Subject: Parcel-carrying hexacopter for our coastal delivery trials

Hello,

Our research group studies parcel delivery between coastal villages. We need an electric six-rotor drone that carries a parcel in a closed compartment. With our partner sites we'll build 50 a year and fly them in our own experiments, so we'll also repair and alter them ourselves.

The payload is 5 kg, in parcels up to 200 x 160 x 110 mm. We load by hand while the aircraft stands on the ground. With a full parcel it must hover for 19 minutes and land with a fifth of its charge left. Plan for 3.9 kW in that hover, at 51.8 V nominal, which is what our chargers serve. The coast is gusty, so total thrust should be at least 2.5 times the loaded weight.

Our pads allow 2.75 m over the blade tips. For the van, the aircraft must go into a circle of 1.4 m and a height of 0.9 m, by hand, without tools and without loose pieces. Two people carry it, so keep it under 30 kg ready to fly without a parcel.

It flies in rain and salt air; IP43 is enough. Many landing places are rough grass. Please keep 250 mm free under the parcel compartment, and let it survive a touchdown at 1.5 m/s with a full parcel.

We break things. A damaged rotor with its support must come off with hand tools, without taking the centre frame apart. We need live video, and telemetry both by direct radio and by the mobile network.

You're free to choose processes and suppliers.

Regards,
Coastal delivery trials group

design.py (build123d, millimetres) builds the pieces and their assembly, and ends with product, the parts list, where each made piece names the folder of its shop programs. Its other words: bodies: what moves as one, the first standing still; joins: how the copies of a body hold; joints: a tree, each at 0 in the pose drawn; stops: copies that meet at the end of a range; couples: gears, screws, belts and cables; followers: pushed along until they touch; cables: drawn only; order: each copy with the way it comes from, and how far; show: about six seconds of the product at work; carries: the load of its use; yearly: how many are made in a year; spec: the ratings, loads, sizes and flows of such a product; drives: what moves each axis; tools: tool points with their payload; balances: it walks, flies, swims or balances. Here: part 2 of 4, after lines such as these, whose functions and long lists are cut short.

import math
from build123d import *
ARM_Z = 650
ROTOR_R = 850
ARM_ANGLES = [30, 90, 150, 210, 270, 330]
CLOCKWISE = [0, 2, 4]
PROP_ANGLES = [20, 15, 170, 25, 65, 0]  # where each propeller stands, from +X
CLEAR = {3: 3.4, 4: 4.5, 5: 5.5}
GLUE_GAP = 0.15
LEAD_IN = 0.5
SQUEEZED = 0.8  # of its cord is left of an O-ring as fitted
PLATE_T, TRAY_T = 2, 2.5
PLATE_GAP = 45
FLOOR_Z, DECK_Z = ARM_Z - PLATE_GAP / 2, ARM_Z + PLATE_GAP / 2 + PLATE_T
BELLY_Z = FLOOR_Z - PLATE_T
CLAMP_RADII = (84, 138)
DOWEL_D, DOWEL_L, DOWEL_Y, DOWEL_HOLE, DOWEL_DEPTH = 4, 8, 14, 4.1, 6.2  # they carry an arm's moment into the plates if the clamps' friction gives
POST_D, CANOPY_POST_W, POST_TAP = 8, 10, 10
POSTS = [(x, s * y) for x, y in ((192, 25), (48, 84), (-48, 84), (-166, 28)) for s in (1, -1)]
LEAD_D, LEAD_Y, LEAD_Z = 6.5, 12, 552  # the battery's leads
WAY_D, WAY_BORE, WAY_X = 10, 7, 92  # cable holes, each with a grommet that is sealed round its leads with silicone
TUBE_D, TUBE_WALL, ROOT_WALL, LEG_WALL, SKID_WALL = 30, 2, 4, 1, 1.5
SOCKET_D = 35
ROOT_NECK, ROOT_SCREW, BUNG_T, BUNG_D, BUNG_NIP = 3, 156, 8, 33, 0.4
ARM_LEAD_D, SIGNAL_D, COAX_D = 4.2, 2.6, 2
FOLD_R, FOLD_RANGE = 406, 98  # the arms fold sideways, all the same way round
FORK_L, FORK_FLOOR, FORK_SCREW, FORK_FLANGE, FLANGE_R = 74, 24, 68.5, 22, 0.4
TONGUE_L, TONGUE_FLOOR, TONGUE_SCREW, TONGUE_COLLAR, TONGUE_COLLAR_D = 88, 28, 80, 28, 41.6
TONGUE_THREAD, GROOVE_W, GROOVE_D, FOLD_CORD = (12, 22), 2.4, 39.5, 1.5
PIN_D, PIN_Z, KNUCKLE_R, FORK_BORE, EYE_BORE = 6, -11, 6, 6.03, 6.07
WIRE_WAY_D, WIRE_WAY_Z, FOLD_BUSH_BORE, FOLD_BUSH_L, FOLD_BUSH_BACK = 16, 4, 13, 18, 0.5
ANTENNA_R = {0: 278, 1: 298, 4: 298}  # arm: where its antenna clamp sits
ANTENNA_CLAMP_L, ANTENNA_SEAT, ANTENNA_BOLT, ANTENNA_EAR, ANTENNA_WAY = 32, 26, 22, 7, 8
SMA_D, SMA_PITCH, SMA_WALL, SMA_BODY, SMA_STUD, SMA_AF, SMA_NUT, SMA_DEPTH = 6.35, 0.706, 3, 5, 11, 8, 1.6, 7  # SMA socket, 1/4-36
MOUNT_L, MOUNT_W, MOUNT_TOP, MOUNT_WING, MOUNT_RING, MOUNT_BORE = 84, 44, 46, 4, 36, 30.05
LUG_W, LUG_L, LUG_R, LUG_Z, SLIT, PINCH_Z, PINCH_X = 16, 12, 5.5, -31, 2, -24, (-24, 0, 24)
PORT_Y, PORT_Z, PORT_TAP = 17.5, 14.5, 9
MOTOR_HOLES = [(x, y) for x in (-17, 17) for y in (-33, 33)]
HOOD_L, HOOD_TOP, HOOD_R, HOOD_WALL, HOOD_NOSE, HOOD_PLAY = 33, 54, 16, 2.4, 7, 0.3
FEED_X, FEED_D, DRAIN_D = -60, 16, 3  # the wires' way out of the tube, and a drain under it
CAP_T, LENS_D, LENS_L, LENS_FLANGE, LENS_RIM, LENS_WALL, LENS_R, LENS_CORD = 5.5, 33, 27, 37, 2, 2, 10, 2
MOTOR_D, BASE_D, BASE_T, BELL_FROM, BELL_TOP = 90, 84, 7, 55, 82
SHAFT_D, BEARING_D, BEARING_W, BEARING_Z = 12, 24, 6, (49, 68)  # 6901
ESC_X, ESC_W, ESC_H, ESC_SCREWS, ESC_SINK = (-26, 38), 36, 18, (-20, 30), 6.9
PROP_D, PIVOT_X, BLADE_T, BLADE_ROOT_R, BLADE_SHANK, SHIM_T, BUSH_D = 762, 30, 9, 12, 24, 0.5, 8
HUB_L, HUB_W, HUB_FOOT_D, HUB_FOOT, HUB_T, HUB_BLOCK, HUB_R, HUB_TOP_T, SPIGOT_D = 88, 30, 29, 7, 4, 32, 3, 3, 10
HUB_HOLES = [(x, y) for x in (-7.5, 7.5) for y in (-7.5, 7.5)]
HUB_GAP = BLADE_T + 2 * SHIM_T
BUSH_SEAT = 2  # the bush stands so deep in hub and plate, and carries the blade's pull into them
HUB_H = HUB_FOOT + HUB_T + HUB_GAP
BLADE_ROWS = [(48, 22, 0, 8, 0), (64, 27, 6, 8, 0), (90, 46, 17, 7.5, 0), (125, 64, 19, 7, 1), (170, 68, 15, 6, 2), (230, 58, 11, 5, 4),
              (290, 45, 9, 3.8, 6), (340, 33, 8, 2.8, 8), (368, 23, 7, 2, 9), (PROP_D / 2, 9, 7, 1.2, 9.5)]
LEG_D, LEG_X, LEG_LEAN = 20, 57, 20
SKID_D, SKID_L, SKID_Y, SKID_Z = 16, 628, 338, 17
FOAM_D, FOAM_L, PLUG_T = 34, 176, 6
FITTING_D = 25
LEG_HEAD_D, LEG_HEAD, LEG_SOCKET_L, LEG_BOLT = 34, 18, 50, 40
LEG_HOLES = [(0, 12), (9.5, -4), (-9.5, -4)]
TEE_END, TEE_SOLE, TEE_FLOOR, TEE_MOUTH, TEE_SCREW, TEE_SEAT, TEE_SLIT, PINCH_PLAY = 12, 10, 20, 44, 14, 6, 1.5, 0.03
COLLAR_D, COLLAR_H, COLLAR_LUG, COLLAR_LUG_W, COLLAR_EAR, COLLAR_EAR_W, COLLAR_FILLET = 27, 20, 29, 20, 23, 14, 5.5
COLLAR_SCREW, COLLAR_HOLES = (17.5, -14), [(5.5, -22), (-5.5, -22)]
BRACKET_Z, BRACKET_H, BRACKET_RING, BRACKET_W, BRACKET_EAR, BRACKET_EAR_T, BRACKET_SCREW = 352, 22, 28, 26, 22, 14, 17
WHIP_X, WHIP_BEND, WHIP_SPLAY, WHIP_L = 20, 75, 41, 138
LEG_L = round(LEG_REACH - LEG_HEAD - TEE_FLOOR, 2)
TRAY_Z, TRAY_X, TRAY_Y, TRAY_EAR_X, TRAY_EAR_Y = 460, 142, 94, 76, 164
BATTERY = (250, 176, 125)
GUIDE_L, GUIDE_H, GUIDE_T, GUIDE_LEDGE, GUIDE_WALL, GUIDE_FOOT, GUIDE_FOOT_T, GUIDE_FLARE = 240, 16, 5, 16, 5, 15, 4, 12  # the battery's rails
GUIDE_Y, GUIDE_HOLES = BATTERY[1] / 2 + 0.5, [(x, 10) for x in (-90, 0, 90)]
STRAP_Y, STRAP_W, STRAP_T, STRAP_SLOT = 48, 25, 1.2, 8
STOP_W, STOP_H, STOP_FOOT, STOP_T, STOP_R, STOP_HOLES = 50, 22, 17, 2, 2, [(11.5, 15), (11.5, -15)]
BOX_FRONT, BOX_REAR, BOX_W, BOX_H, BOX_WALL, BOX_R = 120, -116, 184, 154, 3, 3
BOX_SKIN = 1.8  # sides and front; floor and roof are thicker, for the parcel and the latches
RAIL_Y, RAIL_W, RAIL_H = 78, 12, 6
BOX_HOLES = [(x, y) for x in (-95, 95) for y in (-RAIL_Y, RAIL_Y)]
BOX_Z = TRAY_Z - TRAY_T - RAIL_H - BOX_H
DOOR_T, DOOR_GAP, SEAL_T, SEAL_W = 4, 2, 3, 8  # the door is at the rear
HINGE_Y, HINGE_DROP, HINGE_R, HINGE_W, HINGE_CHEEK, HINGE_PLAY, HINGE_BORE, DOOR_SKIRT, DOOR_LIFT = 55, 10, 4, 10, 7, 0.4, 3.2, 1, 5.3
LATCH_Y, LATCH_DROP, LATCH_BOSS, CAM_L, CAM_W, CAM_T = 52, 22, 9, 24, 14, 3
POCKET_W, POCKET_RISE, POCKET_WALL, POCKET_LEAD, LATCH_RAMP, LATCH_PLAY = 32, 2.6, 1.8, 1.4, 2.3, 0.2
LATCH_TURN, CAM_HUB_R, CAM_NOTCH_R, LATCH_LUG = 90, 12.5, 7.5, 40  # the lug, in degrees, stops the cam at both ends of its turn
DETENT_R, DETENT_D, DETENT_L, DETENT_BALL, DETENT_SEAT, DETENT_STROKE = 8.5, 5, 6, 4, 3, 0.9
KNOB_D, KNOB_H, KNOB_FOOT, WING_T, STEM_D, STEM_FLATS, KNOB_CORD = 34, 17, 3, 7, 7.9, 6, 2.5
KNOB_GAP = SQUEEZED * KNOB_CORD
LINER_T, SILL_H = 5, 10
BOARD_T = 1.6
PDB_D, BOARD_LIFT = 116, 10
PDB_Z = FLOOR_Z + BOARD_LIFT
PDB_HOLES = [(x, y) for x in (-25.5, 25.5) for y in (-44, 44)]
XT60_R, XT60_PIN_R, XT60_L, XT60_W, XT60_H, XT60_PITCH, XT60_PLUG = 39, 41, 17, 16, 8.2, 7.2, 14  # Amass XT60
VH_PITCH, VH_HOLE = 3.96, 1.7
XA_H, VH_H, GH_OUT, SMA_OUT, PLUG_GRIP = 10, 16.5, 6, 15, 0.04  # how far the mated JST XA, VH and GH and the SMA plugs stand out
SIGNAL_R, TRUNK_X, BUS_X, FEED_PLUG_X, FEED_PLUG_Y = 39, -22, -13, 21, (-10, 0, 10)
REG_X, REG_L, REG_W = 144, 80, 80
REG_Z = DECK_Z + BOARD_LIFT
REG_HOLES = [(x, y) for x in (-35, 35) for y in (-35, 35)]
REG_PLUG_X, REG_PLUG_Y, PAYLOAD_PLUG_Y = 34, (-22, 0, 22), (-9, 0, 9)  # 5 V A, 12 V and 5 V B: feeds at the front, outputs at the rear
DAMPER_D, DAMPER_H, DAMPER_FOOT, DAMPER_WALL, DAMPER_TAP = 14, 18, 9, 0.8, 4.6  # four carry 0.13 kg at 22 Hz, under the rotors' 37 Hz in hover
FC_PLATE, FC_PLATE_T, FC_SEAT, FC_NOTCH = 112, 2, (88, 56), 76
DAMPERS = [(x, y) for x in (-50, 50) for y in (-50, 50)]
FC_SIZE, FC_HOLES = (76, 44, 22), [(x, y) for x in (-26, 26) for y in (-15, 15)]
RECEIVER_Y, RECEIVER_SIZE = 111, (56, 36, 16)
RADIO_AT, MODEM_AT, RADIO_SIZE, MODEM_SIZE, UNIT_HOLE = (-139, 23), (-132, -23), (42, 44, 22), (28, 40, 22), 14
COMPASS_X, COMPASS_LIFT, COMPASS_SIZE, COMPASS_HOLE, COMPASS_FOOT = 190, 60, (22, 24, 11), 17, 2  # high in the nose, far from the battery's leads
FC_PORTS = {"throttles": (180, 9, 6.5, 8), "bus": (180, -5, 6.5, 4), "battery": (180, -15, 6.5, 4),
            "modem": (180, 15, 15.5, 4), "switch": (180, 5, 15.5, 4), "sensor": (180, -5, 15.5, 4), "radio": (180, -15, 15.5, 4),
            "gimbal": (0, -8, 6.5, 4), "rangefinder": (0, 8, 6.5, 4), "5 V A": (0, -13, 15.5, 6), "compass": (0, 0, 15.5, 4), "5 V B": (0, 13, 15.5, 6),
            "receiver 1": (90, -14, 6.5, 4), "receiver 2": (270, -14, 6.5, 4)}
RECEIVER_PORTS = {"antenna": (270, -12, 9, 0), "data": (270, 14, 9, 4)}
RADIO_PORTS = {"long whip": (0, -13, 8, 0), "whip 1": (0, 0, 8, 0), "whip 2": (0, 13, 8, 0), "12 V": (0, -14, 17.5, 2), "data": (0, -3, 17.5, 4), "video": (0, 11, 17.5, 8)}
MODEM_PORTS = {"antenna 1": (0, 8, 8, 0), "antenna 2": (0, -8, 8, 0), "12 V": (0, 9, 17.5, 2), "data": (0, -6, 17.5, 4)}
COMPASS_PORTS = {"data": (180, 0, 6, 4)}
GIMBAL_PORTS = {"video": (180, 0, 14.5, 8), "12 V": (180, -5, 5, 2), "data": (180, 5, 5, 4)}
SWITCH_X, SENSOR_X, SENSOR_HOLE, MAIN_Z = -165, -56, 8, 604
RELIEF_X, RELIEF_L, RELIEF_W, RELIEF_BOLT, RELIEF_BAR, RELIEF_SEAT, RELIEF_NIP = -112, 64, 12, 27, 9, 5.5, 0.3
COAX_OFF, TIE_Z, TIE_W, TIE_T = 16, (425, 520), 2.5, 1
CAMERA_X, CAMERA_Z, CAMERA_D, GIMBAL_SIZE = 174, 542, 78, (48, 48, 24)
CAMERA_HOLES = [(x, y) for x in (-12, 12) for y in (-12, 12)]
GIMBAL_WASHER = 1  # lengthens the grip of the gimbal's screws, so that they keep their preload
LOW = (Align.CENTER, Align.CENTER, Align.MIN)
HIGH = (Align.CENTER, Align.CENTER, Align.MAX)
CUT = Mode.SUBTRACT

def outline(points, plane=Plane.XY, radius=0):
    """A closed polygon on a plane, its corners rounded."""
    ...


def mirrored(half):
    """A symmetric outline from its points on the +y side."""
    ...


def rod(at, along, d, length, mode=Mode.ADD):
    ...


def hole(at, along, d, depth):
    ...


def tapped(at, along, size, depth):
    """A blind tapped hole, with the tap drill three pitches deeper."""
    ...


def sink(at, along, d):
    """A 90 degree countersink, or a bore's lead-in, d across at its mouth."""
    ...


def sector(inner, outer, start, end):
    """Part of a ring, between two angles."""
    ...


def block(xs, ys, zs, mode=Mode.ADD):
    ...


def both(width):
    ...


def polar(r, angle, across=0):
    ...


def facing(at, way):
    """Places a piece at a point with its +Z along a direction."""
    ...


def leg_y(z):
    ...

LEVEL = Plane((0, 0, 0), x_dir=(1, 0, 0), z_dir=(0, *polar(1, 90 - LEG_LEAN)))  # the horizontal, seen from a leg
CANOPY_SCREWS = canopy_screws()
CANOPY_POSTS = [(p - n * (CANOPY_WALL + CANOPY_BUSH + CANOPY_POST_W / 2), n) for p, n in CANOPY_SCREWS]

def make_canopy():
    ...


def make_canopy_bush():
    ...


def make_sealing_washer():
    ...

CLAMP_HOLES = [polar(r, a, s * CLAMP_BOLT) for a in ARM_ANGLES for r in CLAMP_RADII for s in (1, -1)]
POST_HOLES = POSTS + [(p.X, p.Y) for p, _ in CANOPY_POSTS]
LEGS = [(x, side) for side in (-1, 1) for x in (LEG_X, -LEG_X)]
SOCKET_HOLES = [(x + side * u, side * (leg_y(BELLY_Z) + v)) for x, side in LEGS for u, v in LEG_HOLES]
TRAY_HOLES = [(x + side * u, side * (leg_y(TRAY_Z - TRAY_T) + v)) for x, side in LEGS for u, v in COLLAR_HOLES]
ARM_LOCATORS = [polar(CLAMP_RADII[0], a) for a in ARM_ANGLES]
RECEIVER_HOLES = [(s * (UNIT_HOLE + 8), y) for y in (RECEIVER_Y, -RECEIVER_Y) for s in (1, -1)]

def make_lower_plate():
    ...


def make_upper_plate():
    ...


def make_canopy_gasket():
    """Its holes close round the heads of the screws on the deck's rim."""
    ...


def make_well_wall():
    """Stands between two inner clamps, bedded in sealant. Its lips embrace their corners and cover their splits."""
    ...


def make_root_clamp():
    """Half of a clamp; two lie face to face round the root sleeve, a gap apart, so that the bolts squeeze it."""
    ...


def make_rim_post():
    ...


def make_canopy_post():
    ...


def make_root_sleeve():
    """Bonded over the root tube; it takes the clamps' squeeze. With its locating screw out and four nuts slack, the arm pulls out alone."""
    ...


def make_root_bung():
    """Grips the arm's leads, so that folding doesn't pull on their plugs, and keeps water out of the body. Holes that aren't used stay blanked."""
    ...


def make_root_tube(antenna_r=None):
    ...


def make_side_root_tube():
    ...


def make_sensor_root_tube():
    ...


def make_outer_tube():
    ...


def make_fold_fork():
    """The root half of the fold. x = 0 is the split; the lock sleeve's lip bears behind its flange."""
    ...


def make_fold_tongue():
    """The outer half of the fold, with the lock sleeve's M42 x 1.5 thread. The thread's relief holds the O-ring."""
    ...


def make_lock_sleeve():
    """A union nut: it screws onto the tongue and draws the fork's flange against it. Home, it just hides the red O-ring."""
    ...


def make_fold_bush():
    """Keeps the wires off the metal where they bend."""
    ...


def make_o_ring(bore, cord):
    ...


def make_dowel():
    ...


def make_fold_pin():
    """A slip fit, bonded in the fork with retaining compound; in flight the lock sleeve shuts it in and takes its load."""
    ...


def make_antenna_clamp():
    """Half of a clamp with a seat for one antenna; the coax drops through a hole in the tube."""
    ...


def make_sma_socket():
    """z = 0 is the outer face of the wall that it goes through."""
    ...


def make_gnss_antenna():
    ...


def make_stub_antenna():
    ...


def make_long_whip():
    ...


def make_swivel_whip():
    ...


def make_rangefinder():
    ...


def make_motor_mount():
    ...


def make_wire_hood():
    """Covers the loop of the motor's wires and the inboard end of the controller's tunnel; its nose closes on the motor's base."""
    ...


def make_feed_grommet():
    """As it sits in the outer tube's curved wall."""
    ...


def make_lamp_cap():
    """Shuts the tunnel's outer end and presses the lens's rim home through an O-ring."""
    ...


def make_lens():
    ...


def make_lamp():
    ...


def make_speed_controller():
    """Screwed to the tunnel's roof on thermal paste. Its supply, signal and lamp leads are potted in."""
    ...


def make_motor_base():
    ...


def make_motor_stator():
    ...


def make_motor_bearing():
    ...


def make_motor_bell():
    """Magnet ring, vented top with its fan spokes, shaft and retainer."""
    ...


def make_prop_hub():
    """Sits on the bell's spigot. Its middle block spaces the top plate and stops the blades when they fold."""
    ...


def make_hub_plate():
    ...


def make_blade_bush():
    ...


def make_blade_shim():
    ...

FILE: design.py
def aerofoil(radius, chord, pitch, thickness, rise, hand):
    """One section of a blade; its leading edge points to +y for an anticlockwise rotor."""
    camber = 0.035 * chord * min(pitch / 7, 1)
    stations = ((0.04, 0.55), (0.3, 1), (0.65, 0.72), (1, 0.1))

    def point(along, half):
        y, z = polar((0.45 - along) * chord, pitch, half * thickness / 2 + camber * (4 * along * (1 - along) - 0.6))
        return hand * y, z + rise

    with BuildSketch(Plane.YZ.offset(radius - PIVOT_X)) as section:
        with BuildLine():
            skin = Spline(*[point(a, h) for a, h in reversed(stations)], point(0, 0), *[point(a, -h) for a, h in stations])
            Line(skin @ 1, skin @ 0)
        make_face()
    return section.sketch


def make_ccw_blade():
    sections = [aerofoil(*row, 1) for row in BLADE_ROWS]
    with BuildPart() as blade:
        loft(sections)
        with BuildSketch():
            Circle(BLADE_ROOT_R)
            Rectangle(BLADE_SHANK, 2 * BLADE_ROOT_R, align=(Align.MIN, Align.CENTER))
        extrude(amount=BLADE_T / 2, both=True)
        hole((0, 0, -BLADE_T), (0, 0, 1), BUSH_D, 2 * BLADE_T)
    return blade.part


def make_cw_blade():
    other = make_ccw_blade()
    with BuildPart() as blade:
        mirror(other, Plane.XZ)
    return blade.part


# ================================================================ landing gear
def make_leg_socket():
    """Origin where the leg's axis meets the lower plate."""
    head, r, bore, c = LEG_HEAD_D / 2, FITTING_D / 2, (LEG_D + GLUE_GAP) / 2, LEAD_IN
    section = outline([(0, 8), (head, 8), (head, -LEG_HEAD), (r, -LEG_HEAD - (head - r)), (r, -LEG_SOCKET_L + c), (r - c, -LEG_SOCKET_L),
                       (bore + c, -LEG_SOCKET_L), (bore, -LEG_SOCKET_L + c), (bore, -LEG_HEAD), (0, -LEG_HEAD)], Plane.XZ)
    with BuildPart() as socket:
        revolve(section)
        split(bisect_by=LEVEL, keep=Keep.BOTTOM)
        for at in LEG_HOLES:
            tapped(LEVEL.from_local_coords(at), -LEVEL.z_dir, 4, 9)
        hole((-head, 0, -LEG_BOLT), (1, 0, 0), CLEAR[3], LEG_HEAD_D)
    return socket.part


def make_leg():
    with BuildPart() as leg:
        with BuildSketch(Plane.XY.offset(-LEG_HEAD)):
            Circle(LEG_D / 2)
            Circle(LEG_D / 2 - LEG_WALL, mode=CUT)
        extrude(amount=-LEG_L)
        chamfer(leg.edges().filter_by(GeomType.CIRCLE).group_by(SortBy.RADIUS)[-1], LEAD_IN)
        hole((-LEG_D, 0, -LEG_BOLT), (1, 0, 0), CLEAR[3], 2 * LEG_D)
    return leg.part


def make_skid_tee():
    """Slit from its mouth to the skid's bore, so that one screw pinches both tubes. Its sole is cut level, clear of the foam's travel."""
    r, bore, c = FITTING_D / 2, (LEG_D + PINCH_PLAY) / 2, LEAD_IN
    section = outline([(0, -TEE_END), (r - 4, -TEE_END), (r, -TEE_END + 4), (r, TEE_MOUTH - c), (r - c, TEE_MOUTH), (bore + c, TEE_MOUTH),
                       (bore, TEE_MOUTH - c), (bore, TEE_FLOOR), (0, TEE_FLOOR)], Plane.XZ)
    with BuildPart() as tee:
        revolve(section)
        split(bisect_by=LEVEL.offset(-TEE_SOLE))
        hole((-r, 0, 0), (1, 0, 0), SKID_D + PINCH_PLAY, FITTING_D)
        block(both(FITTING_D), both(TEE_SLIT), (0, TEE_MOUTH), CUT)
        hole((0, -TEE_SEAT, TEE_SCREW), (0, -1, 0), 7.5, r)
        hole((0, 0, TEE_SCREW), (0, -1, 0), CLEAR[4], r)
        hole((0, 0, TEE_SCREW), (0, 1, 0), 4, r)
    return tee.part


def make_skid():
    with BuildPart() as skid:
        with BuildSketch(Plane.YZ):
            Circle(SKID_D / 2)
            Circle(SKID_D / 2 - SKID_WALL, mode=CUT)
        extrude(amount=SKID_L / 2, both=True)
        chamfer(skid.edges().filter_by(GeomType.CIRCLE).group_by(SortBy.RADIUS)[-1], LEAD_IN)
    return skid.part


def make_skid_foam():
    with BuildPart() as foam:
        Cylinder(FOAM_D / 2, FOAM_L, align=HIGH)
        Hole(SKID_D / 2)
    return foam.part


def make_skid_plug():
    with BuildPart() as plug:
        Cylinder(FOAM_D / 2 - 0.5, PLUG_T, align=LOW)
        fillet(plug.edges().sort_by(Axis.Z)[-1], 3)
        Cylinder(SKID_D / 2 - SKID_WALL + 0.1, 15, align=HIGH)
    return plug.part


def collar_outline():
    with BuildSketch() as sketch:
        Circle(COLLAR_D / 2)
        Rectangle(COLLAR_LUG_W, COLLAR_LUG, align=(Align.CENTER, Align.MAX))
        Rectangle(COLLAR_EAR_W, COLLAR_EAR, align=(Align.CENTER, Align.MIN))
        fillet([v for v in sketch.vertices() if 1 < abs(v.Y) < COLLAR_D / 2], COLLAR_FILLET)
        fillet([v for v in sketch.vertices() if abs(v.Y) > COLLAR_EAR - 0.1], 2)
    return sketch.sketch


def make_tray_collar():
    """Origin where the leg's axis meets the tray's underside."""
    shape, (y, z) = Pos(0, 0, -COLLAR_H) * collar_outline(), COLLAR_SCREW
    with BuildPart() as collar:
        extrude(shape, 2 * COLLAR_H)
        Hole((LEG_D + PINCH_PLAY) / 2)
        sink((0, 0, -COLLAR_H), (0, 0, 1), LEG_D + PINCH_PLAY + 2 * LEAD_IN)
        split(bisect_by=LEVEL, keep=Keep.BOTTOM)
        block(both(SLIT), (0, COLLAR_EAR), (-COLLAR_H, 0), CUT)
        hole((0, y, z), (1, 0, 0), CLEAR[4], COLLAR_D / 2)
        hole((0, y, z), (-1, 0, 0), 4, COLLAR_D / 2)
        for at in COLLAR_HOLES:
            tapped(LEVEL.from_local_coords(at), -LEVEL.z_dir, 4, 9)
    return collar.part


def make_whip_bracket():
    """Pinched on the two right legs; its trough holds the radio's antenna sockets."""
    with BuildPart() as bracket:
        with BuildSketch():
            Rectangle(2 * LEG_X, BRACKET_W)
            RectangleRounded(2 * (LEG_X + BRACKET_EAR), BRACKET_EAR_T, 2)
            with Locations((LEG_X, 0), (-LEG_X, 0)):
                Circle(BRACKET_RING / 2)
                Circle(LEG_D / 2 + 0.05, mode=CUT)
            with Locations((LEG_X + BRACKET_EAR, 0), (-LEG_X - BRACKET_EAR, 0)):
                Rectangle(2 * BRACKET_EAR, SLIT, mode=CUT)
        extrude(amount=BRACKET_H / 2, both=True)
        with BuildSketch(Plane.XY.offset(SMA_WALL - BRACKET_H / 2)):
            RectangleRounded(2 * LEG_X - BRACKET_RING, BRACKET_W - 2 * SMA_WALL, 3)
        extrude(amount=BRACKET_H, mode=CUT)
        Hole(2.5)  # drain
        for s in (1, -1):
            sink((s * LEG_X, 0, BRACKET_H / 2), (0, 0, -1), LEG_D + 4 * LEAD_IN)
            hole((s * WHIP_X, 0, 0), (0, -1, 0), 6.6, BRACKET_W)
            hole((s * (LEG_X + BRACKET_SCREW), -BRACKET_EAR_T / 2, 0), (0, 1, 0), CLEAR[3], BRACKET_EAR_T)
    return bracket.part


# ================================================================ tray, battery and box
STOP_X = BATTERY[0] / 2
GUIDE_SCREWS = [(x, s * (GUIDE_Y + y)) for s in (1, -1) for x, y in GUIDE_HOLES]


def make_tray():
    edge = outline(mirrored([(TRAY_X + 2, TRAY_Y), (TRAY_EAR_X, TRAY_EAR_Y), (-TRAY_EAR_X, TRAY_EAR_Y), (-TRAY_X, TRAY_Y)]), radius=8)
    with BuildPart() as tray:
        with BuildSketch():
            add(edge)
            with Locations(*TRAY_HOLES, *BOX_HOLES, *GUIDE_SCREWS, *[(STOP_X + x, y) for x, y in STOP_HOLES]):
                Circle(CLEAR[4] / 2, mode=CUT)
            with GridLocations(BATTERY[0] + STRAP_SLOT, 2 * STRAP_Y, 2, 2):
                SlotOverall(STRAP_W + STRAP_SLOT, STRAP_SLOT, rotation=90, mode=CUT)
            with GridLocations(72, 62, 3, 2):
                RectangleRounded(56, 46, 10, mode=CUT)
        extrude(amount=TRAY_T)
    return tray.part


def make_battery_rail():
    """The battery slides in on its ledge and along its wall; both run out in a ramp at each end. y = 0 is the wall's face."""
    end, straight = GUIDE_L / 2, GUIDE_L / 2 - GUIDE_FLARE
    ledge = outline([(-end, 0), (end, 0), (end, 0.8), (straight, GUIDE_T), (-straight, GUIDE_T), (-end, 0.8)], Plane.XZ.offset(GUIDE_LEDGE))
    wall = outline([(-end, GUIDE_WALL), (-end, 3), (-straight, 0), (straight, 0), (end, 3), (end, GUIDE_WALL)])
    with BuildPart() as rail:
        extrude(ledge, GUIDE_LEDGE + GUIDE_WALL, dir=(0, 1, 0))
        extrude(wall, GUIDE_H, dir=(0, 0, 1))
        block(both(GUIDE_L), (GUIDE_WALL, GUIDE_FOOT), (0, GUIDE_FOOT_T))
        with Locations(*GUIDE_HOLES):
            Hole(CLEAR[4] / 2)
        with Locations(*[(x, y - GUIDE_Y) for x, y in BOX_HOLES if y > 0]):
            Hole(4.2)
    return rail.part


def make_battery_stop():
    with BuildPart() as stop:
        with BuildSketch(Plane.XZ) as section:
            Polygon((0, 0), (STOP_FOOT, 0), (STOP_FOOT, STOP_T), (STOP_T, STOP_T), (STOP_T, STOP_H), (0, STOP_H), align=None)
            fillet(section.vertices().sort_by_distance((STOP_T, STOP_T))[0], STOP_R)
            fillet(section.vertices().sort_by_distance((0, 0))[0], STOP_R + STOP_T)
        extrude(amount=STOP_W / 2, both=True)
        with Locations(*STOP_HOLES):
            Hole(CLEAR[4] / 2)
    return stop.part


def make_battery():
    length, width, height = BATTERY
    with BuildPart() as battery:
        Box(length, width, height, align=LOW)
        fillet(battery.edges().filter_by(Axis.Z), 8)
        chamfer(battery.edges().group_by(Axis.Z)[-1] + battery.edges().group_by(Axis.Z)[0], 2)
        z = LEAD_Z - TRAY_Z - GUIDE_T
        block((-length / 2, -length / 2 + 12), both(36), (z - 7, z + 7), CUT)  # power socket
        block((-length / 2, -length / 2 + 14), both(60), (30, 52), CUT)  # hand grip
    return battery.part


def make_battery_plug():
    with BuildPart() as plug:
        block((0, 12), both(36 + PLUG_GRIP), both(14 + PLUG_GRIP))
        block((-22, 0), both(40), both(18))
        fillet(plug.edges().filter_by(Axis.X).group_by(Axis.X)[0], 6)
    return plug.part


def make_strap():
    """Runs lengthwise round battery and tray."""
    height = BATTERY[2] + GUIDE_T + TRAY_T
    with BuildPart() as strap:
        with BuildSketch(Plane.XZ):
            with Locations((0, height / 2)):
                RectangleRounded(BATTERY[0] + 2 * STRAP_T, height + 2 * STRAP_T, STRAP_T)
                Rectangle(BATTERY[0], height, mode=CUT)
        extrude(amount=STRAP_W / 2, both=True)
    return strap.part


DOOR_FACE = -DOOR_GAP - DOOR_T  # the door's pieces have their origin on the hinge
DOOR_FOOT = HINGE_DROP - DOOR_SKIRT
LATCH_Z = HINGE_DROP + BOX_H - LATCH_DROP
STEM_L = KNOB_GAP + DOOR_T + LATCH_BOSS
NOTCH = (180 - (LATCH_TURN + LATCH_LUG) / 2, 180 + (LATCH_TURN + LATCH_LUG) / 2)
DETENT_AT = polar(DETENT_R, LATCH_TURN / 2)
BALL_Z = math.sqrt(DETENT_BALL ** 2 - DETENT_SEAT ** 2) / 2  # the ball's centre as it lies in the cam's hole
# Where each cam bears on the door: +X along the locked cam, +Z out through the door
CAM_SEATS = [Pos(LATCH_BOSS - DOOR_GAP, s * LATCH_Y, LATCH_Z) * Rot(0, -90, 0) for s in (1, -1)]


def make_box():
    """Open at the rear; hangs under the tray by its two rails. Origin under its floor."""
    with BuildPart() as box:
        with BuildSketch(Plane.YZ.offset(BOX_REAR)):
            RectangleRounded(BOX_W, BOX_H, BOX_R, align=(Align.CENTER, Align.MIN))
            with Locations((RAIL_Y, BOX_H), (-RAIL_Y, BOX_H)):
                Rectangle(RAIL_W, RAIL_H, align=(Align.CENTER, Align.MIN))
        extrude(amount=BOX_FRONT - BOX_REAR)
        with BuildSketch(Plane.YZ.offset(BOX_REAR)):
            with Locations((0, BOX_H / 2)):
                RectangleRounded(BOX_W - 2 * BOX_SKIN, BOX_H - 2 * BOX_WALL, BOX_R)
        extrude(amount=BOX_FRONT - BOX_REAR - BOX_SKIN, mode=CUT)
        with BuildSketch(Plane.XZ):  # a sill, which stiffens the floor at the hinges and keeps the parcel in
            with Locations((BOX_REAR, BOX_WALL - 1)):
                Polygon((0, 0), (BOX_WALL + SILL_H + 1, 0), (BOX_WALL, SILL_H + 1), (0, SILL_H + 1), align=None)
        extrude(amount=BOX_W / 2 - 1, both=True)
        cam, roof, top = BOX_REAR - DOOR_GAP + LATCH_BOSS - LATCH_PLAY, BOX_H - BOX_WALL, BOX_H + POCKET_RISE
        front, rise, (u, v) = cam + LATCH_PLAY + CAM_T + 1, POCKET_RISE + POCKET_WALL, polar(HINGE_R, -45)
        for s in (1, -1):
            with BuildSketch(Plane.XZ.offset(s * HINGE_Y)):
                with Locations((BOX_REAR, -HINGE_DROP)):
                    Circle(HINGE_R)
                    Polygon((0, HINGE_DROP), (0, 0), (u, v), (u - v + HINGE_DROP, HINGE_DROP), align=None)
            extrude(amount=HINGE_W / 2, both=True)
            with BuildSketch(Plane.XZ.offset(-s * LATCH_Y)):
                Polygon((BOX_REAR, BOX_H), (front + POCKET_WALL + rise, BOX_H), (front + POCKET_WALL, BOX_H + rise), (BOX_REAR, BOX_H + rise), align=None)
            extrude(amount=POCKET_W / 2 + POCKET_WALL, both=True)
            with BuildSketch(Plane.XY.offset(roof)) as pocket:  # the cam's blind pocket: a self-locking ramp draws the door in, and ends in a square land
                with Locations((0, s * LATCH_Y)):
                    Polygon((front, -POCKET_W / 2), (front, POCKET_W / 2), (cam - LATCH_RAMP, POCKET_W / 2), (cam, 0), (cam, -POCKET_W / 2), align=None)
            extrude(amount=top - roof, mode=CUT)
            extrude(pocket.sketch.moved(Pos(0, 0, POCKET_LEAD)), POCKET_LEAD, dir=(0, 0, -1), taper=-30, mode=CUT)  # its mouth's lead-in
        hole((BOX_REAR, -BOX_W / 2, -HINGE_DROP), (0, 1, 0), HINGE_BORE, BOX_W)
        for x, y in BOX_HOLES:
            hole((x, y, roof), (0, 0, 1), CLEAR[4], BOX_WALL + RAIL_H)
    return box.part


def make_door():
    """When open it hangs straight down, where no parcel or hand can lever on its hinges."""
    lug = sector(CAM_NOTCH_R + 0.4, CAM_HUB_R + 0.4, NOTCH[1] - LATCH_LUG, NOTCH[1])
    with BuildPart() as door:
        with BuildSketch(Plane.YZ.offset(DOOR_FACE)):
            with Locations((0, DOOR_FOOT)):
                RectangleRounded(BOX_W, BOX_H + DOOR_SKIRT, BOX_R, align=(Align.CENTER, Align.MIN))
        extrude(amount=DOOR_T)
        for s in (1, -1):
            for cheek in (1, -1):
                with BuildSketch(Plane.XZ.offset(s * HINGE_Y + cheek * (HINGE_W / 2 + HINGE_PLAY))):
                    Circle(HINGE_R)
                    Polygon((DOOR_FACE, -HINGE_R), (0, -HINGE_R), polar(HINGE_R, 45), (-DOOR_GAP, DOOR_FOOT), (DOOR_FACE, DOOR_FOOT), align=None)
                extrude(amount=cheek * HINGE_CHEEK)
        for seat in CAM_SEATS:
            rod(seat.position, (-1, 0, 0), 2 * CAM_HUB_R + 2, LATCH_BOSS)
            extrude(seat * lug, CAM_T, dir=(1, 0, 0))
            hole(seat.position, (-1, 0, 0), 8.2, DOOR_T + LATCH_BOSS)
            hole((seat * Pos(*DETENT_AT)).position, (-1, 0, 0), DETENT_D + 0.1, DETENT_L)
        hole((0, -BOX_W / 2, 0), (0, 1, 0), HINGE_BORE, BOX_W)
    return door.part


def make_door_seal():
    with BuildPart() as seal:
        with BuildSketch():
            RectangleRounded(BOX_W, BOX_H, BOX_R)
            RectangleRounded(BOX_W - 2 * SEAL_W, BOX_H - 2 * SEAL_W, BOX_R, mode=CUT)
        extrude(amount=SEAL_T)
    return seal.part


def make_liner():
    with BuildPart() as liner:
        with BuildSketch():
            RectangleRounded(BOX_FRONT - BOX_REAR - SILL_H - 2 * BOX_WALL - 2, BOX_W - 4 * BOX_WALL - 2, 5)
        extrude(amount=LINER_T)
    return liner.part


def make_latch_knob():
    """Its wing stands upright when locked. z = 0 is the knob's underside; the stem points to -z and ends in two flats for the cam."""
    end = -STEM_L - CAM_T + 0.2
    with BuildPart() as knob:
        Cylinder(KNOB_D / 2, KNOB_H, align=LOW)
        chamfer(knob.edges().filter_by(GeomType.CIRCLE).sort_by(Axis.Z)[-1], 1)
        Cylinder(STEM_D / 2, -end, align=HIGH)
        for s in (1, -1):
            block(both(KNOB_D), (s * WING_T / 2, s * KNOB_D), (KNOB_FOOT, KNOB_H), CUT)
            block(both(STEM_D), (s * STEM_FLATS / 2, s * STEM_D), (end, -STEM_L), CUT)
        tapped((0, 0, end), (0, 0, 1), 3, 8)
    return knob.part


def make_latch_cam():
    """Its notch meets the door's lug when locked and when open; a ball drops into one of its two holes at each."""
    notch = sector(CAM_NOTCH_R, CAM_HUB_R + 1, *NOTCH)
    with BuildPart() as cam:
        with BuildSketch():
            Circle(CAM_HUB_R)
            with Locations(((CAM_L - CAM_W / 2) / 2, 0)):
                SlotOverall(CAM_L + CAM_W / 2, CAM_W)
            add(notch, mode=CUT)
            with PolarLocations(DETENT_R, 2, -LATCH_TURN / 2, 2 * LATCH_TURN):
                Circle(DETENT_SEAT / 2, mode=CUT)
        extrude(amount=CAM_T)
        with BuildSketch():
            Circle(STEM_D / 2 + 0.1)
            Rectangle(2 * STEM_D, STEM_FLATS + 0.15, mode=Mode.INTERSECT)
        extrude(amount=CAM_T, mode=CUT)
    return cam.part


def make_detent_case():
    """A ball plunger; its spring isn't drawn. z = 0 is its mouth."""
    with BuildPart() as case:
        Cylinder(DETENT_D / 2, DETENT_L, align=LOW)
        hole((0, 0, 0), (0, 0, 1), DETENT_BALL + 0.1, DETENT_L - 0.5)
    return case.part


def make_detent_ball():
    with BuildPart() as ball:
        Sphere(DETENT_BALL / 2)
    return ball.part


# ================================================================ electrics
def make_distribution_board():
    with BuildPart() as board:
        Cylinder(PDB_D / 2, BOARD_T, align=LOW)
        with Locations(*PDB_HOLES):
            Hole(1.6)
        with Locations((0, LEAD_Y), (0, -LEAD_Y)):
            Hole(4.4 / 2)
        with Locations(*[polar(XT60_PIN_R, a, s * XT60_PITCH / 2) for a in ARM_ANGLES for s in (1, -1)]):
            Hole(2.7 / 2)
        with Locations(*[(FEED_PLUG_X, y + pin) for y in FEED_PLUG_Y for pin in both(VH_PITCH)]):
            Hole(VH_HOLE / 2)
    return board.part


def make_regulator_board():
    with BuildPart() as board:
        with BuildSketch():
            RectangleRounded(REG_L, REG_W, 4)
            with Locations(*REG_HOLES):
                Circle(1.6, mode=CUT)
            with Locations(*[(REG_PLUG_X, y + pin) for y in REG_PLUG_Y for pin in both(VH_PITCH)]):
                Circle(VH_HOLE / 2, mode=CUT)
        extrude(amount=BOARD_T)
    return board.part


def make_board_post(length=BOARD_LIFT):
    with BuildPart() as post:
        with BuildSketch():
            RegularPolygon(2.75, 6, major_radius=False)
            Circle(1.5, mode=CUT)
        extrude(amount=length)
    return post.part


def make_compass_post():
    return make_board_post(COMPASS_LIFT)


def xt60(start, length, shrink=0):
    """The XT60's keyed body along +X: two of its corners are cut off."""
    w, h = XT60_W / 2 - shrink, XT60_H - shrink
    return Solid.extrude(outline([(-w, shrink), (w - 2, shrink), (w, shrink + 2), (w, h - 2), (w - 2, h), (-w, h)], Plane.YZ.offset(start)).face(), (length, 0, 0))


def make_power_socket():
    body, mouth = xt60(0, XT60_L), xt60(XT60_L - 7, 7, 1)
    with BuildPart() as socket:
        add(body)
        add(mouth, mode=CUT)
    return socket.part


def make_power_plug():
    body, nose = xt60(XT60_L, XT60_PLUG), xt60(XT60_L - 7, 7, 1 - PLUG_GRIP / 2)
    with BuildPart() as plug:
        add([body, nose])
    return plug.part


def make_xa_plug(ways):
    """A JST XA header with its keyed, latched plug in it."""
    with BuildPart() as plug:
        Box(6.4, 2.5 * ways + 2.5, 7, align=LOW)
        Box(4.2, 2.5 * ways + 1.2, XA_H, align=LOW)
        block((-3.2, 0), both(3), (7, XA_H - 0.5))
    return plug.part

def make_feed_plug():
    """A two-way JST VH header with its latched plug in it; only the battery's voltage has this kind."""
    with BuildPart() as plug:
        Box(8.5, 7.9, 3.2, align=LOW)
        Box(6.4, 7.9, VH_H, align=LOW)
        block((-5.2, 0), both(4), (5, VH_H - 2))
    return plug.part


def port(size, socket):
    """Where a socket lies on its unit, with +X pointing out."""
    angle, across, z, _ = socket
    return Rot(0, 0, angle) * Pos(size[angle % 180 // 90] / 2, across, z)


def mated(ways):
    """A JST GH socket and its latched plug, or an SMA socket and its plug."""
    with BuildPart() as pair:
        if ways:
            block((-3, 1.5), both(1.25 * ways + 3.25), both(4.4))
            block((0, GH_OUT), both(1.25 * ways + 1.25), (-1.6, 1.2))
            block((0, GH_OUT - 1), both(2.4), (0, 2.2))
        else:
            rod((-1, 0, 0), (1, 0, 0), SMA_D, 5)
            with BuildSketch(Plane.YZ.offset(3)):
                RegularPolygon(SMA_AF / 2, 6, major_radius=False)
            extrude(amount=7)
            rod((0, 0, 0), (1, 0, 0), 4, SMA_OUT)
    return pair.part


def sockets(size, ports):
    return [port(size, socket) * mated(socket[3]) for socket in ports.values()]  # each is drawn with its plug in it


def cased_unit(size, holes, ports):
    """A cased board with a ribbed lid, its sockets, and M3 holes underneath."""
    plugs = sockets(size, ports)
    with BuildPart() as unit:
        Box(*size, align=LOW)
        fillet(unit.edges().filter_by(Axis.Z), 3)
        chamfer(unit.edges().group_by(Axis.Z)[-1], 1)
        with Locations((0, 0, size[2])):
            with GridLocations(4, 0, int(size[0] / 4) - 2, 1):
                Box(1.6, size[1] - 10, 2, mode=CUT)
        add(plugs)
        for x, y in holes:
            hole((x, y, 0), (0, 0, 1), 3, 7)
    return unit.part


UNIT_TAPS = [(0, UNIT_HOLE), (0, -UNIT_HOLE)]


def make_flight_controller():
    return cased_unit(FC_SIZE, FC_HOLES, FC_PORTS)


def make_receiver():
    return cased_unit(RECEIVER_SIZE, [(x, 0) for x, _ in RECEIVER_HOLES[:2]], RECEIVER_PORTS)


def make_radio():
    return cased_unit(RADIO_SIZE, UNIT_TAPS, RADIO_PORTS)


def make_modem():
    return cased_unit(MODEM_SIZE, UNIT_TAPS, MODEM_PORTS)


def make_compass():
    case = cased_unit(COMPASS_SIZE, [], COMPASS_PORTS)
    with BuildPart() as compass:
        with BuildSketch():
            SlotOverall(2 * COMPASS_HOLE + 10, 10, rotation=90)
            with Locations((0, COMPASS_HOLE), (0, -COMPASS_HOLE)):
                Circle(CLEAR[3] / 2, mode=CUT)
        extrude(amount=COMPASS_FOOT)
        add(case)
    return compass.part


def make_controller_plate():
    with BuildPart() as plate:
        with BuildSketch():
            RectangleRounded(FC_PLATE, FC_PLATE, 6)
            with GridLocations(FC_SEAT[0] + FC_NOTCH, 0, 2, 1):
                RectangleRounded(FC_NOTCH, FC_NOTCH, 12, mode=CUT)
            with GridLocations(0, FC_SEAT[1] + FC_NOTCH, 1, 2):
                RectangleRounded(FC_NOTCH, FC_NOTCH, 12, mode=CUT)
            RectangleRounded(36, 32, 6, mode=CUT)
            with Locations(*DAMPERS, *FC_HOLES):
                Circle(CLEAR[3] / 2, mode=CUT)
        extrude(amount=FC_PLATE_T)
    return plate.part


def make_damper():
    """A hollow, vented ball with a threaded insert in each end."""
    middle = Pos(0, 0, DAMPER_H / 2)
    with BuildPart() as room:
        Sphere(DAMPER_D / 2 - DAMPER_WALL)
        Box(DAMPER_D, DAMPER_D, DAMPER_H - 2 * DAMPER_TAP - 1, mode=Mode.INTERSECT)
        rod((0, 0, 0), (0, 1, 0), 1.5, DAMPER_D)
    with BuildPart() as damper:
        Cylinder(DAMPER_FOOT / 2, DAMPER_H, align=LOW)
        with Locations(middle):
            Sphere(DAMPER_D / 2)
        add(middle * room.part, mode=CUT)
        hole((0, 0, 0), (0, 0, 1), 3, DAMPER_TAP)
        hole((0, 0, DAMPER_H), (0, 0, -1), 3, DAMPER_TAP)
    return damper.part


def make_current_sensor():
    """Hangs under the lower plate; the battery's plus lead runs through its window."""
    drop = BELLY_Z - MAIN_Z
    with BuildPart() as sensor:
        Box(14, 2 * SENSOR_HOLE + 8, drop + 10, align=HIGH)
        fillet(sensor.edges().filter_by(Axis.X).group_by(Axis.Z)[0], 8)
        hole((-7, 0, -drop), (1, 0, 0), 11, 14)
        for y in (SENSOR_HOLE, -SENSOR_HOLE):
            hole((0, y, 0), (0, 0, -1), 3, 7)
    return sensor.part


def lead_jaw(height):
    """One side of the clamp that keeps a pull on the battery's leads off their solder joints; z = 0 is the leads' plane."""
    with BuildPart() as jaw:
        block(both(RELIEF_W), both(RELIEF_L), (0, height))
        hole((-RELIEF_W / 2, 0, 0), (1, 0, 0), SIGNAL_D - RELIEF_NIP, RELIEF_W)
        for s in (1, -1):
            hole((-RELIEF_W / 2, s * LEAD_Y, 0), (1, 0, 0), LEAD_D - RELIEF_NIP, RELIEF_W)
            with Locations((0, s * RELIEF_BOLT)):
                Hole(CLEAR[3] / 2)
    return jaw.part


def make_lead_saddle():
    return lead_jaw(BELLY_Z - MAIN_Z)


def make_lead_bar():
    jaw = lead_jaw(-RELIEF_BAR)
    with BuildPart() as bar:
        add(jaw)
        for s in (1, -1):
            hole((0, s * RELIEF_BOLT, -RELIEF_SEAT), (0, 0, -1), 6.2, RELIEF_BAR)
    return bar.part


def make_cable_tie():
    """Round a leg and the coax beside it."""
    with BuildSketch() as bundle:
        Circle(LEG_D / 2)
        with Locations((COAX_OFF, 0)):
            Circle(COAX_D / 2 + 0.3)
        make_hull()
    with BuildPart() as tie:
        with BuildSketch():
            offset(bundle.sketch, TIE_T)
            add(bundle.sketch, mode=CUT)
        extrude(amount=TIE_W / 2, both=True)
    return tie.part


def make_safety_switch():
    """z = 0 is the panel's outer face."""
    with BuildPart() as switch:
        Cylinder(7, 2, align=LOW)
        Cylinder(4, 4, align=LOW)
        Cylinder(5, 14, align=HIGH)
    return switch.part


def make_grommet(d, bore):
    """For a hole of diameter d in a centre plate."""
    r, lip = d / 2, 1.5
    section = outline([(bore / 2, -lip), (r + lip, -lip), (r + lip, 0), (r, 0), (r, PLATE_T), (r + lip, PLATE_T), (r + lip, PLATE_T + lip), (bore / 2, PLATE_T + lip)], Plane.XZ)
    with BuildPart() as grommet:
        revolve(section)
    return grommet.part


GIMBAL_BASE = BELLY_Z - CAMERA_Z  # the gimbal's pieces have their origin in the middle of the ball
GIMBAL_PAN = GIMBAL_BASE - GIMBAL_SIZE[2]


def make_gimbal_base():
    plugs = sockets(GIMBAL_SIZE, GIMBAL_PORTS)
    with BuildPart() as base:
        with Locations((0, 0, GIMBAL_PAN)):
            Cylinder(GIMBAL_SIZE[0] / 2, GIMBAL_SIZE[2], align=LOW)
            add(plugs)
        rod((0, 0, GIMBAL_PAN), (0, 0, -1), 16, 8)
        for x, y in CAMERA_HOLES:
            hole((x, y, GIMBAL_BASE), (0, 0, -1), 3, 7)
    return base.part


def make_gimbal_yoke():
    top = GIMBAL_PAN
    with BuildPart() as yoke:
        with BuildSketch(Plane.XZ):
            Circle(21)
            Rectangle(42, top, align=(Align.CENTER, Align.MIN))
        extrude(amount=40, both=True)
        fillet(yoke.edges().filter_by(Axis.X).group_by(Axis.Z)[-1], 16)
        rod((0, 0, top), (0, 0, -1), 60, 20)
        hole((0, -30, 0), (0, 1, 0), CAMERA_D + 2, 60)
        hole((0, 0, top), (0, 0, -1), 16.1, 8.1)
        hole((0, -36, 0), (0, 1, 0), 14.1, 72)
    return yoke.part


def make_camera_ball():
    with BuildPart() as ball:
        Sphere(CAMERA_D / 2)
        block(both(CAMERA_D), both(59.8), both(CAMERA_D), Mode.INTERSECT)
        rod((0, -35.9, 0), (0, 1, 0), 14, 71.8)
        hole((CAMERA_D / 2, 0, 0), (-1, 0, 0), 30, 6)
    return ball.part


# ================================================================ standard fasteners
def make_cap_screw(d, length):
    """ISO 4762."""
    with BuildPart() as screw:
        Cylinder({3: 5.5, 4: 7}[d] / 2, d, align=LOW)
        chamfer(screw.edges().sort_by(Axis.Z)[-1], d / 10)
        Cylinder(d / 2, length, align=HIGH)
        with BuildSketch(Plane.XY.offset(d)):
            RegularPolygon({3: 2.5, 4: 3}[d] / 2, 6, major_radius=False)
        extrude(amount=-0.55 * d, mode=CUT)
    return screw.part


def make_button_screw(d, length):
    """ISO 7380."""
    r, h = 0.95 * d, 0.55 * d
    with BuildPart() as screw:
        with BuildSketch(Plane.XZ):
            with BuildLine():
                Polyline((0.4 * d, h), (0, h), (0, -length), (d / 2, -length), (d / 2, 0), (r, 0), (r, 0.15 * h))
                RadiusArc((0.4 * d, h), (r, 0.15 * h), d)
            make_face()
        revolve()
        with BuildSketch(Plane.XY.offset(h)):
            RegularPolygon({3: 2, 4: 2.5, 5: 3}[d] / 2, 6, major_radius=False)
        extrude(amount=-0.6 * h, mode=CUT)
    return screw.part


def make_sunk_screw(d, length):
    """ISO 10642."""
    r = 1.12 * d
    section = outline([(0, 0), (r, 0), (d / 2, d / 2 - r), (d / 2, -length), (0, -length)], Plane.XZ)
    with BuildPart() as screw:
        revolve(section)
        with BuildSketch():
            RegularPolygon(d / 3, 6, major_radius=False)
        extrude(amount=-0.45 * d, mode=CUT)
    return screw.part


def make_nut(d):
    """ISO 10511, and the thin nuts of the switch and the SMA sockets."""
    flats, hexagon, height = {3: (5.5, 2.4, 4), 4: (7, 3.2, 5), 5: (8, 4.7, 6.2), 10: (13, 2.5, 2.5), SMA_D: (SMA_AF, SMA_NUT, SMA_NUT)}[d]
    with BuildPart() as nut:
        with BuildSketch():
            RegularPolygon(flats / 2, 6, major_radius=False)
        extrude(amount=hexagon)
        Cylinder(0.46 * flats, height, align=LOW)
        Hole(d / 2)
    return nut.part


def make_ring(bore, outside, height):
    """Washers and bushes."""
    with BuildPart() as ring:
        Cylinder(outside / 2, height, align=LOW)
        Hole(bore / 2)
    return ring.part


# ================================================================ places
UP, DOWN, FLIP = Vector(0, 0, 1), Vector(0, 0, -1), Rot(180, 0, 0)
SIX = range(6)
ARMS = [Pos(0, 0, ARM_Z) * Rot(0, 0, a) for a in ARM_ANGLES]
CLAMPS = [arm * Pos(r, 0, 0) * turn for turn in (FLIP, Rot()) for arm in ARMS for r in CLAMP_RADII]
FOLDS = [arm * Pos(FOLD_R, 0, 0) * Rot(90, 0, 0) for arm in ARMS]  # the pin stands upright
PODS = [arm * Pos(ROTOR_R, 0, 0) for arm in ARMS]
ROTORS = [pod * Rot(0, 0, p - a) for pod, p, a in zip(PODS, PROP_ANGLES, ARM_ANGLES)]
PIVOTS = [rotor * Rot(0, 0, turn) * Pos(PIVOT_X, 0, BELL_TOP + HUB_FOOT + HUB_T) for rotor in ROTORS for turn in (0, 180)]
TUBE_SCREWS = [Pos(x, 0, 0) * turn * Pos(0, 0, SOCKET_D / 2) for x, turn in (
    (FOLD_R - FORK_SCREW, Rot()), (FOLD_R - FORK_SCREW, FLIP), (FOLD_R + TONGUE_SCREW, Rot()), (FOLD_R + TONGUE_SCREW, FLIP), (ROOT_SCREW, Rot(-90, 0, 0)))]
SADDLES = [ARMS[k] * Pos(r, 0, 0) for k, r in ANTENNA_R.items()]
SEATS = [saddle * turn * Pos(0, 0, ANTENNA_SEAT) for saddle in SADDLES for turn in (Rot(), FLIP)]
ON_NUT = Pos(0, 0, SMA_NUT)
LENSES = [pod * Pos(MOUNT_L / 2, 0, 0) * Rot(0, 90, 0) for pod in PODS]


def on_leg(x, side, z):
    return Pos(x, side * leg_y(z), z) * Rot(0, 0, 90 - 90 * side) * Rot(LEG_LEAN, 0, 0)


LEG_TOPS = [on_leg(x, side, BELLY_Z) for x, side in LEGS]
COLLARS = [on_leg(x, side, TRAY_Z - TRAY_T) for x, side in LEGS]
TEES = [on_leg(x, side, SKID_Z) for x, side in LEGS]
BRACKET = on_leg(0, -1, BRACKET_Z)
WHIPS = [BRACKET * Pos(s * WHIP_X, -BRACKET_W / 2, 0) * Rot(90, 0, 0) for s in (1, -1)]
SKID_ENDS = [facing((end * SKID_L / 2, side * SKID_Y, SKID_Z), (end, 0, 0)) for side in (-1, 1) for end in (1, -1)]
HINGE = Pos(BOX_REAR, 0, BOX_Z - HINGE_DROP)
HINGE_HALF = HINGE_W / 2 + HINGE_PLAY + HINGE_CHEEK
KNOBS = [HINGE * Pos(DOOR_FACE - KNOB_GAP, s * LATCH_Y, LATCH_Z) * Rot(0, -90, 0) for s in (1, -1)]
GIMBAL = Pos(CAMERA_X, 0, CAMERA_Z)
PDB_TOP, REG_TOP, FC_Z = PDB_Z + BOARD_T, REG_Z + BOARD_T, DECK_Z + DAMPER_H + FC_PLATE_T
POWER_SOCKETS = [Rot(0, 0, a) * Pos(XT60_R, 0, PDB_TOP) for a in ARM_ANGLES]
CONTROLLER, RADIO, MODEM, COMPASS = Pos(0, 0, FC_Z), Pos(*RADIO_AT, DECK_Z), Pos(*MODEM_AT, DECK_Z), Pos(COMPASS_X, 0, DECK_Z + COMPASS_LIFT)
RECEIVERS = [Rot(0, 0, turn) * Pos(0, RECEIVER_Y, DECK_Z) for turn in (0, 180)]
DETENTS = [HINGE * seat * Pos(*DETENT_AT) for seat in CAM_SEATS]
BOX_ROOF = BOX_Z + BOX_H - BOX_WALL

if __name__ == "__main__":
    root_clamp, dowel, rim_post, canopy_post = make_root_clamp(), make_dowel(), make_rim_post(), make_canopy_post()
    root_sleeve, root_tube, side_root_tube, outer_tube = make_root_sleeve(), make_root_tube(), make_side_root_tube(), make_outer_tube()
    fork, tongue, lock_sleeve, o_ring, fold_pin = make_fold_fork(), make_fold_tongue(), make_lock_sleeve(), make_o_ring(GROOVE_D, FOLD_CORD), make_fold_pin()
    mount, hood, lamp_cap, lens, lamp, esc = make_motor_mount(), make_wire_hood(), make_lamp_cap(), make_lens(), make_lamp(), make_speed_controller()
    motor_base, stator, bearing, bell = make_motor_base(), make_motor_stator(), make_motor_bearing(), make_motor_bell()
    hub, hub_plate, bush, shim, cw_blade, ccw_blade = make_prop_hub(), make_hub_plate(), make_blade_bush(), make_blade_shim(), make_cw_blade(), make_ccw_blade()
    antenna_clamp, sma, gnss, stub, whip = make_antenna_clamp(), make_sma_socket(), make_gnss_antenna(), make_stub_antenna(), make_swivel_whip()
    leg_socket, leg, collar, tee, skid, foam, skid_plug = make_leg_socket(), make_leg(), make_tray_collar(), make_skid_tee(), make_skid(), make_skid_foam(), make_skid_plug()
    strap, knob, cam, canopy_bush, sealing_washer = make_strap(), make_latch_knob(), make_latch_cam(), make_canopy_bush(), make_sealing_washer()
    power_socket, power_plug, feed_plug, damper, receiver = make_power_socket(), make_power_plug(), make_feed_plug(), make_damper(), make_receiver()
    xa = {ways: make_xa_plug(ways) for ways in (2, 4, 5, 7)}
    well_wall, bung, fold_bush, rail, compass_post = make_well_wall(), make_root_bung(), make_fold_bush(), make_battery_rail(), make_compass_post()
    detent_case, detent_ball, sunk_screw = make_detent_case(), make_detent_ball(), make_sunk_screw(3, 8)
    board_post, grommet, feed_grommet, cable_tie = make_board_post(), make_grommet(WAY_D, WAY_BORE), make_feed_grommet(), make_cable_tie()
    cap = {size: make_cap_screw(*size) for size in ((3, 20), (3, 30), (3, 35), (3, 40), (4, 10), (4, 14), (4, 16), (4, 30), (4, 55))}
    button = {size: make_button_screw(*size) for size in ((3, 4), (3, 6), (3, 8), (3, 10), (3, 30), (4, 6), (4, 8), (4, 10), (4, 12), (4, 20), (5, 25))}
    nut = {d: make_nut(d) for d in (3, 4, 5, 10)}
    lens_seal, sma_nut, coax_bush = make_o_ring(LENS_D, LENS_CORD), make_nut(SMA_D), make_ring(6.5, ANTENNA_WAY - 0.1, 3.5)
    box_washer, knob_seal, cam_washer = make_ring(4.3, 12, 1), make_o_ring(8, KNOB_CORD), make_ring(3.2, 9, 0.8)
    gimbal_washer = make_ring(3.2, 9, GIMBAL_WASHER)

    assembly = Compound(children=[
        Pos(0, 0, BELLY_Z) * make_lower_plate(),  # Lower plate-1
        Pos(0, 0, DECK_Z - PLATE_T) * make_upper_plate(),  # Upper plate-1
        Pos(0, 0, ARM_Z) * make_canopy(),  # Canopy-1
        *[place * root_clamp for place in CLAMPS],  # Root clamp
        *[place * Pos(0, DOWEL_Y, PLATE_GAP / 2 - DOWEL_DEPTH) * dowel for place in CLAMPS],  # Dowel
        *[Pos(x, y, DECK_Z) * cap[4, 55] for x, y in CLAMP_HOLES],  # Clamp bolt
        *[Pos(x, y, BELLY_Z) * FLIP * nut[4] for x, y in CLAMP_HOLES],  # Clamp nut
        *[Pos(x, y, DECK_Z) * button[4, 10] for x, y in ARM_LOCATORS],  # Arm locator
        *[Pos(0, 0, FLOOR_Z) * Rot(0, 0, a + 30) * well_wall for a in ARM_ANGLES],  # Well wall
        Pos(0, 0, DECK_Z) * make_canopy_gasket(),  # Canopy gasket-1
        *[Pos(x, y, FLOOR_Z) * rim_post for x, y in POSTS],  # Rim post
        *[Plane(p + UP * FLOOR_Z, x_dir=n, z_dir=UP).location * canopy_post for p, n in CANOPY_POSTS],  # Canopy post
        *[Pos(x, y, z) * turn * button[4, 10] for z, turn in ((BELLY_Z, FLIP), (DECK_Z, Rot())) for x, y in POST_HOLES],  # Post screw
        *[facing(p + UP * ARM_Z + n * CANOPY_POST_W / 2, n) * canopy_bush for p, n in CANOPY_POSTS],  # Canopy bush
        *[facing(p + UP * ARM_Z, n) * sealing_washer for p, n in CANOPY_SCREWS],  # Sealing washer
        *[facing(p + UP * ARM_Z + n * 1.5, n) * button[4, 20] for p, n in CANOPY_SCREWS],  # Canopy screw

        *[arm * root_sleeve for arm in ARMS],  # Root sleeve
        *[arm * bung for arm in ARMS],  # Root bung
        ARMS[0] * make_sensor_root_tube(),  # Sensor root tube-1
        *[ARMS[k] * side_root_tube for k in (1, 4)],  # Side root tube
        *[ARMS[k] * root_tube for k in (2, 3, 5)],  # Root tube
        *[fold * fork for fold in FOLDS],  # Fold fork
        *[fold * tongue for fold in FOLDS],  # Fold tongue
        *[fold * lock_sleeve for fold in FOLDS],  # Lock sleeve
        *[fold * facing((TONGUE_THREAD[1] + GROOVE_W / 2, 0, 0), (1, 0, 0)) * o_ring for fold in FOLDS],  # O-ring
        *[fold * facing((0, 0, PIN_Z), (0, 1, 0)) * fold_pin for fold in FOLDS],  # Fold pin
        *[fold * facing((s * FOLD_BUSH_BACK, 0, WIRE_WAY_Z), (s, 0, 0)) * fold_bush for fold in FOLDS for s in (-1, 1)],  # Fold bush
        *[arm * place * button[3, 4] for arm in ARMS for place in TUBE_SCREWS],  # Tube screw
        *[arm * outer_tube for arm in ARMS],  # Outer tube

        *[pod * mount for pod in PODS],  # Motor mount
        *[pod * facing((x, -LUG_W / 2, PINCH_Z), (0, -1, 0)) * cap[4, 16] for pod in PODS for x in PINCH_X],  # Pinch screw
        *[pod * facing((0, -MOUNT_RING / 2, 0), (0, -1, 0)) * button[4, 6] for pod in PODS],  # Pod locator
        *[pod * esc for pod in PODS],  # Speed controller
        *[pod * Pos(x, 0, MOUNT_TOP + 1.12 * 3 - ESC_SINK / 2) * sunk_screw for pod in PODS for x in ESC_SCREWS],  # Tunnel screw
        *[pod * hood for pod in PODS],  # Wire hood
        *[pod * facing((-MOUNT_L / 2 - HOOD_L, y, PORT_Z), (-1, 0, 0)) * cap[3, 40] for pod in PODS for y in (PORT_Y, -PORT_Y)],  # Hood screw
        *[pod * lamp_cap for pod in PODS],  # Lamp cap
        *[pod * facing((MOUNT_L / 2 + CAP_T, y, PORT_Z), (1, 0, 0)) * button[3, 10] for pod in PODS for y in (PORT_Y, -PORT_Y)],  # Cap screw
        *[pod * Pos(FEED_X, 0, 0) * feed_grommet for pod in PODS],  # Feed grommet
        *[place * lamp for place in LENSES],  # Lamp
        *[place * Pos(0, 0, LENS_RIM + SQUEEZED * LENS_CORD / 2) * lens_seal for place in LENSES],  # Lens seal
        *[LENSES[k] * lens for k in (0, 5)],  # Violet lens
        *[LENSES[k] * lens for k in (1, 4)],  # White lens
        *[LENSES[k] * lens for k in (2, 3)],  # Blue lens
        *[pod * motor_base for pod in PODS],  # Motor base
        *[pod * stator for pod in PODS],  # Motor stator
        *[pod * Pos(0, 0, z) * bearing for pod in PODS for z in BEARING_Z],  # Motor bearing
        *[rotor * bell for rotor in ROTORS],  # Motor bell
        *[pod * Pos(x, y, MOUNT_TOP - MOUNT_WING) * FLIP * cap[4, 10] for pod in PODS for x, y in MOTOR_HOLES],  # Motor screw
        *[rotor * Pos(0, 0, BELL_TOP) * hub for rotor in ROTORS],  # Prop hub
        *[rotor * Pos(0, 0, BELL_TOP + HUB_H) * hub_plate for rotor in ROTORS],  # Hub plate
        *[rotor * Pos(x, y, BELL_TOP + HUB_H + HUB_TOP_T) * cap[4, 30] for rotor in ROTORS for x, y in HUB_HOLES],  # Hub screw
        *[pivot * Pos(0, 0, HUB_GAP / 2) * cw_blade for k, pivot in enumerate(PIVOTS) if k // 2 in CLOCKWISE],  # CW blade
        *[pivot * Pos(0, 0, HUB_GAP / 2) * ccw_blade for k, pivot in enumerate(PIVOTS) if k // 2 not in CLOCKWISE],  # CCW blade
        *[pivot * Pos(0, 0, -BUSH_SEAT) * bush for pivot in PIVOTS],  # Blade bush
        *[pivot * Pos(0, 0, z) * shim for pivot in PIVOTS for z in (0, HUB_GAP - SHIM_T)],  # Blade shim
        *[pivot * Pos(0, 0, HUB_GAP + HUB_TOP_T) * button[5, 25] for pivot in PIVOTS],  # Blade bolt
        *[pivot * Pos(0, 0, -HUB_T) * FLIP * nut[5] for pivot in PIVOTS],  # Blade nut

        *[seat * Pos(0, 0, TUBE_D / 2 - ROOT_WALL - 0.1 - ANTENNA_SEAT) * coax_bush for seat in SEATS],  # Coax bush
        *[saddle * turn * antenna_clamp for saddle in SADDLES for turn in (Rot(), FLIP)],  # Antenna clamp
        *[saddle * Pos(0, y, ANTENNA_EAR) * cap[3, 20] for saddle in SADDLES for y in (ANTENNA_BOLT, -ANTENNA_BOLT)],  # Antenna bolt
        *[saddle * Pos(0, y, -ANTENNA_EAR) * FLIP * nut[3] for saddle in SADDLES for y in (ANTENNA_BOLT, -ANTENNA_BOLT)],  # Antenna nut
        *[place * sma for place in SEATS[:1] + SEATS[2:] + WHIPS],  # SMA socket
        *[place * sma_nut for place in SEATS[:1] + SEATS[2:] + WHIPS],  # SMA nut
        *[SEATS[k] * ON_NUT * gnss for k in (2, 4)],  # GNSS antenna
        *[SEATS[k] * ON_NUT * stub for k in (0, 5)],  # Stub antenna
        SEATS[1] * make_rangefinder(),  # Rangefinder-1
        SEATS[3] * ON_NUT * make_long_whip(),  # Long whip-1
        *[place * ON_NUT * Rot(0, 0, s * WHIP_SPLAY - 90) * whip for place, s in zip(WHIPS, (1, -1))],  # Swivel whip
        *[on_leg(x, side, z) * Rot(0, 0, turn) * cable_tie for (x, side), turn in zip(LEGS, (0, 180)) for z in TIE_Z],  # Cable tie

        *[top * leg_socket for top in LEG_TOPS],  # Leg socket
        *[Pos(x, y, FLOOR_Z) * button[4, 8] for x, y in SOCKET_HOLES],  # Socket screw
        *[top * leg for top in LEG_TOPS],  # Leg
        *[top * facing((-s * x / LEG_X * FITTING_D / 2, 0, -LEG_BOLT), (-s * x, 0, 0)) * nut[3] for top, (x, s) in zip(LEG_TOPS, LEGS)],  # Leg nut
        *[top * facing((s * x / LEG_X * FITTING_D / 2, 0, -LEG_BOLT), (s * x, 0, 0)) * button[3, 30] for top, (x, s) in zip(LEG_TOPS, LEGS)],  # Leg bolt
        *[place * collar for place in COLLARS],  # Tray collar
        *[place * facing((COLLAR_EAR_W / 2, *COLLAR_SCREW), (1, 0, 0)) * cap[4, 14] for place in COLLARS],  # Collar screw
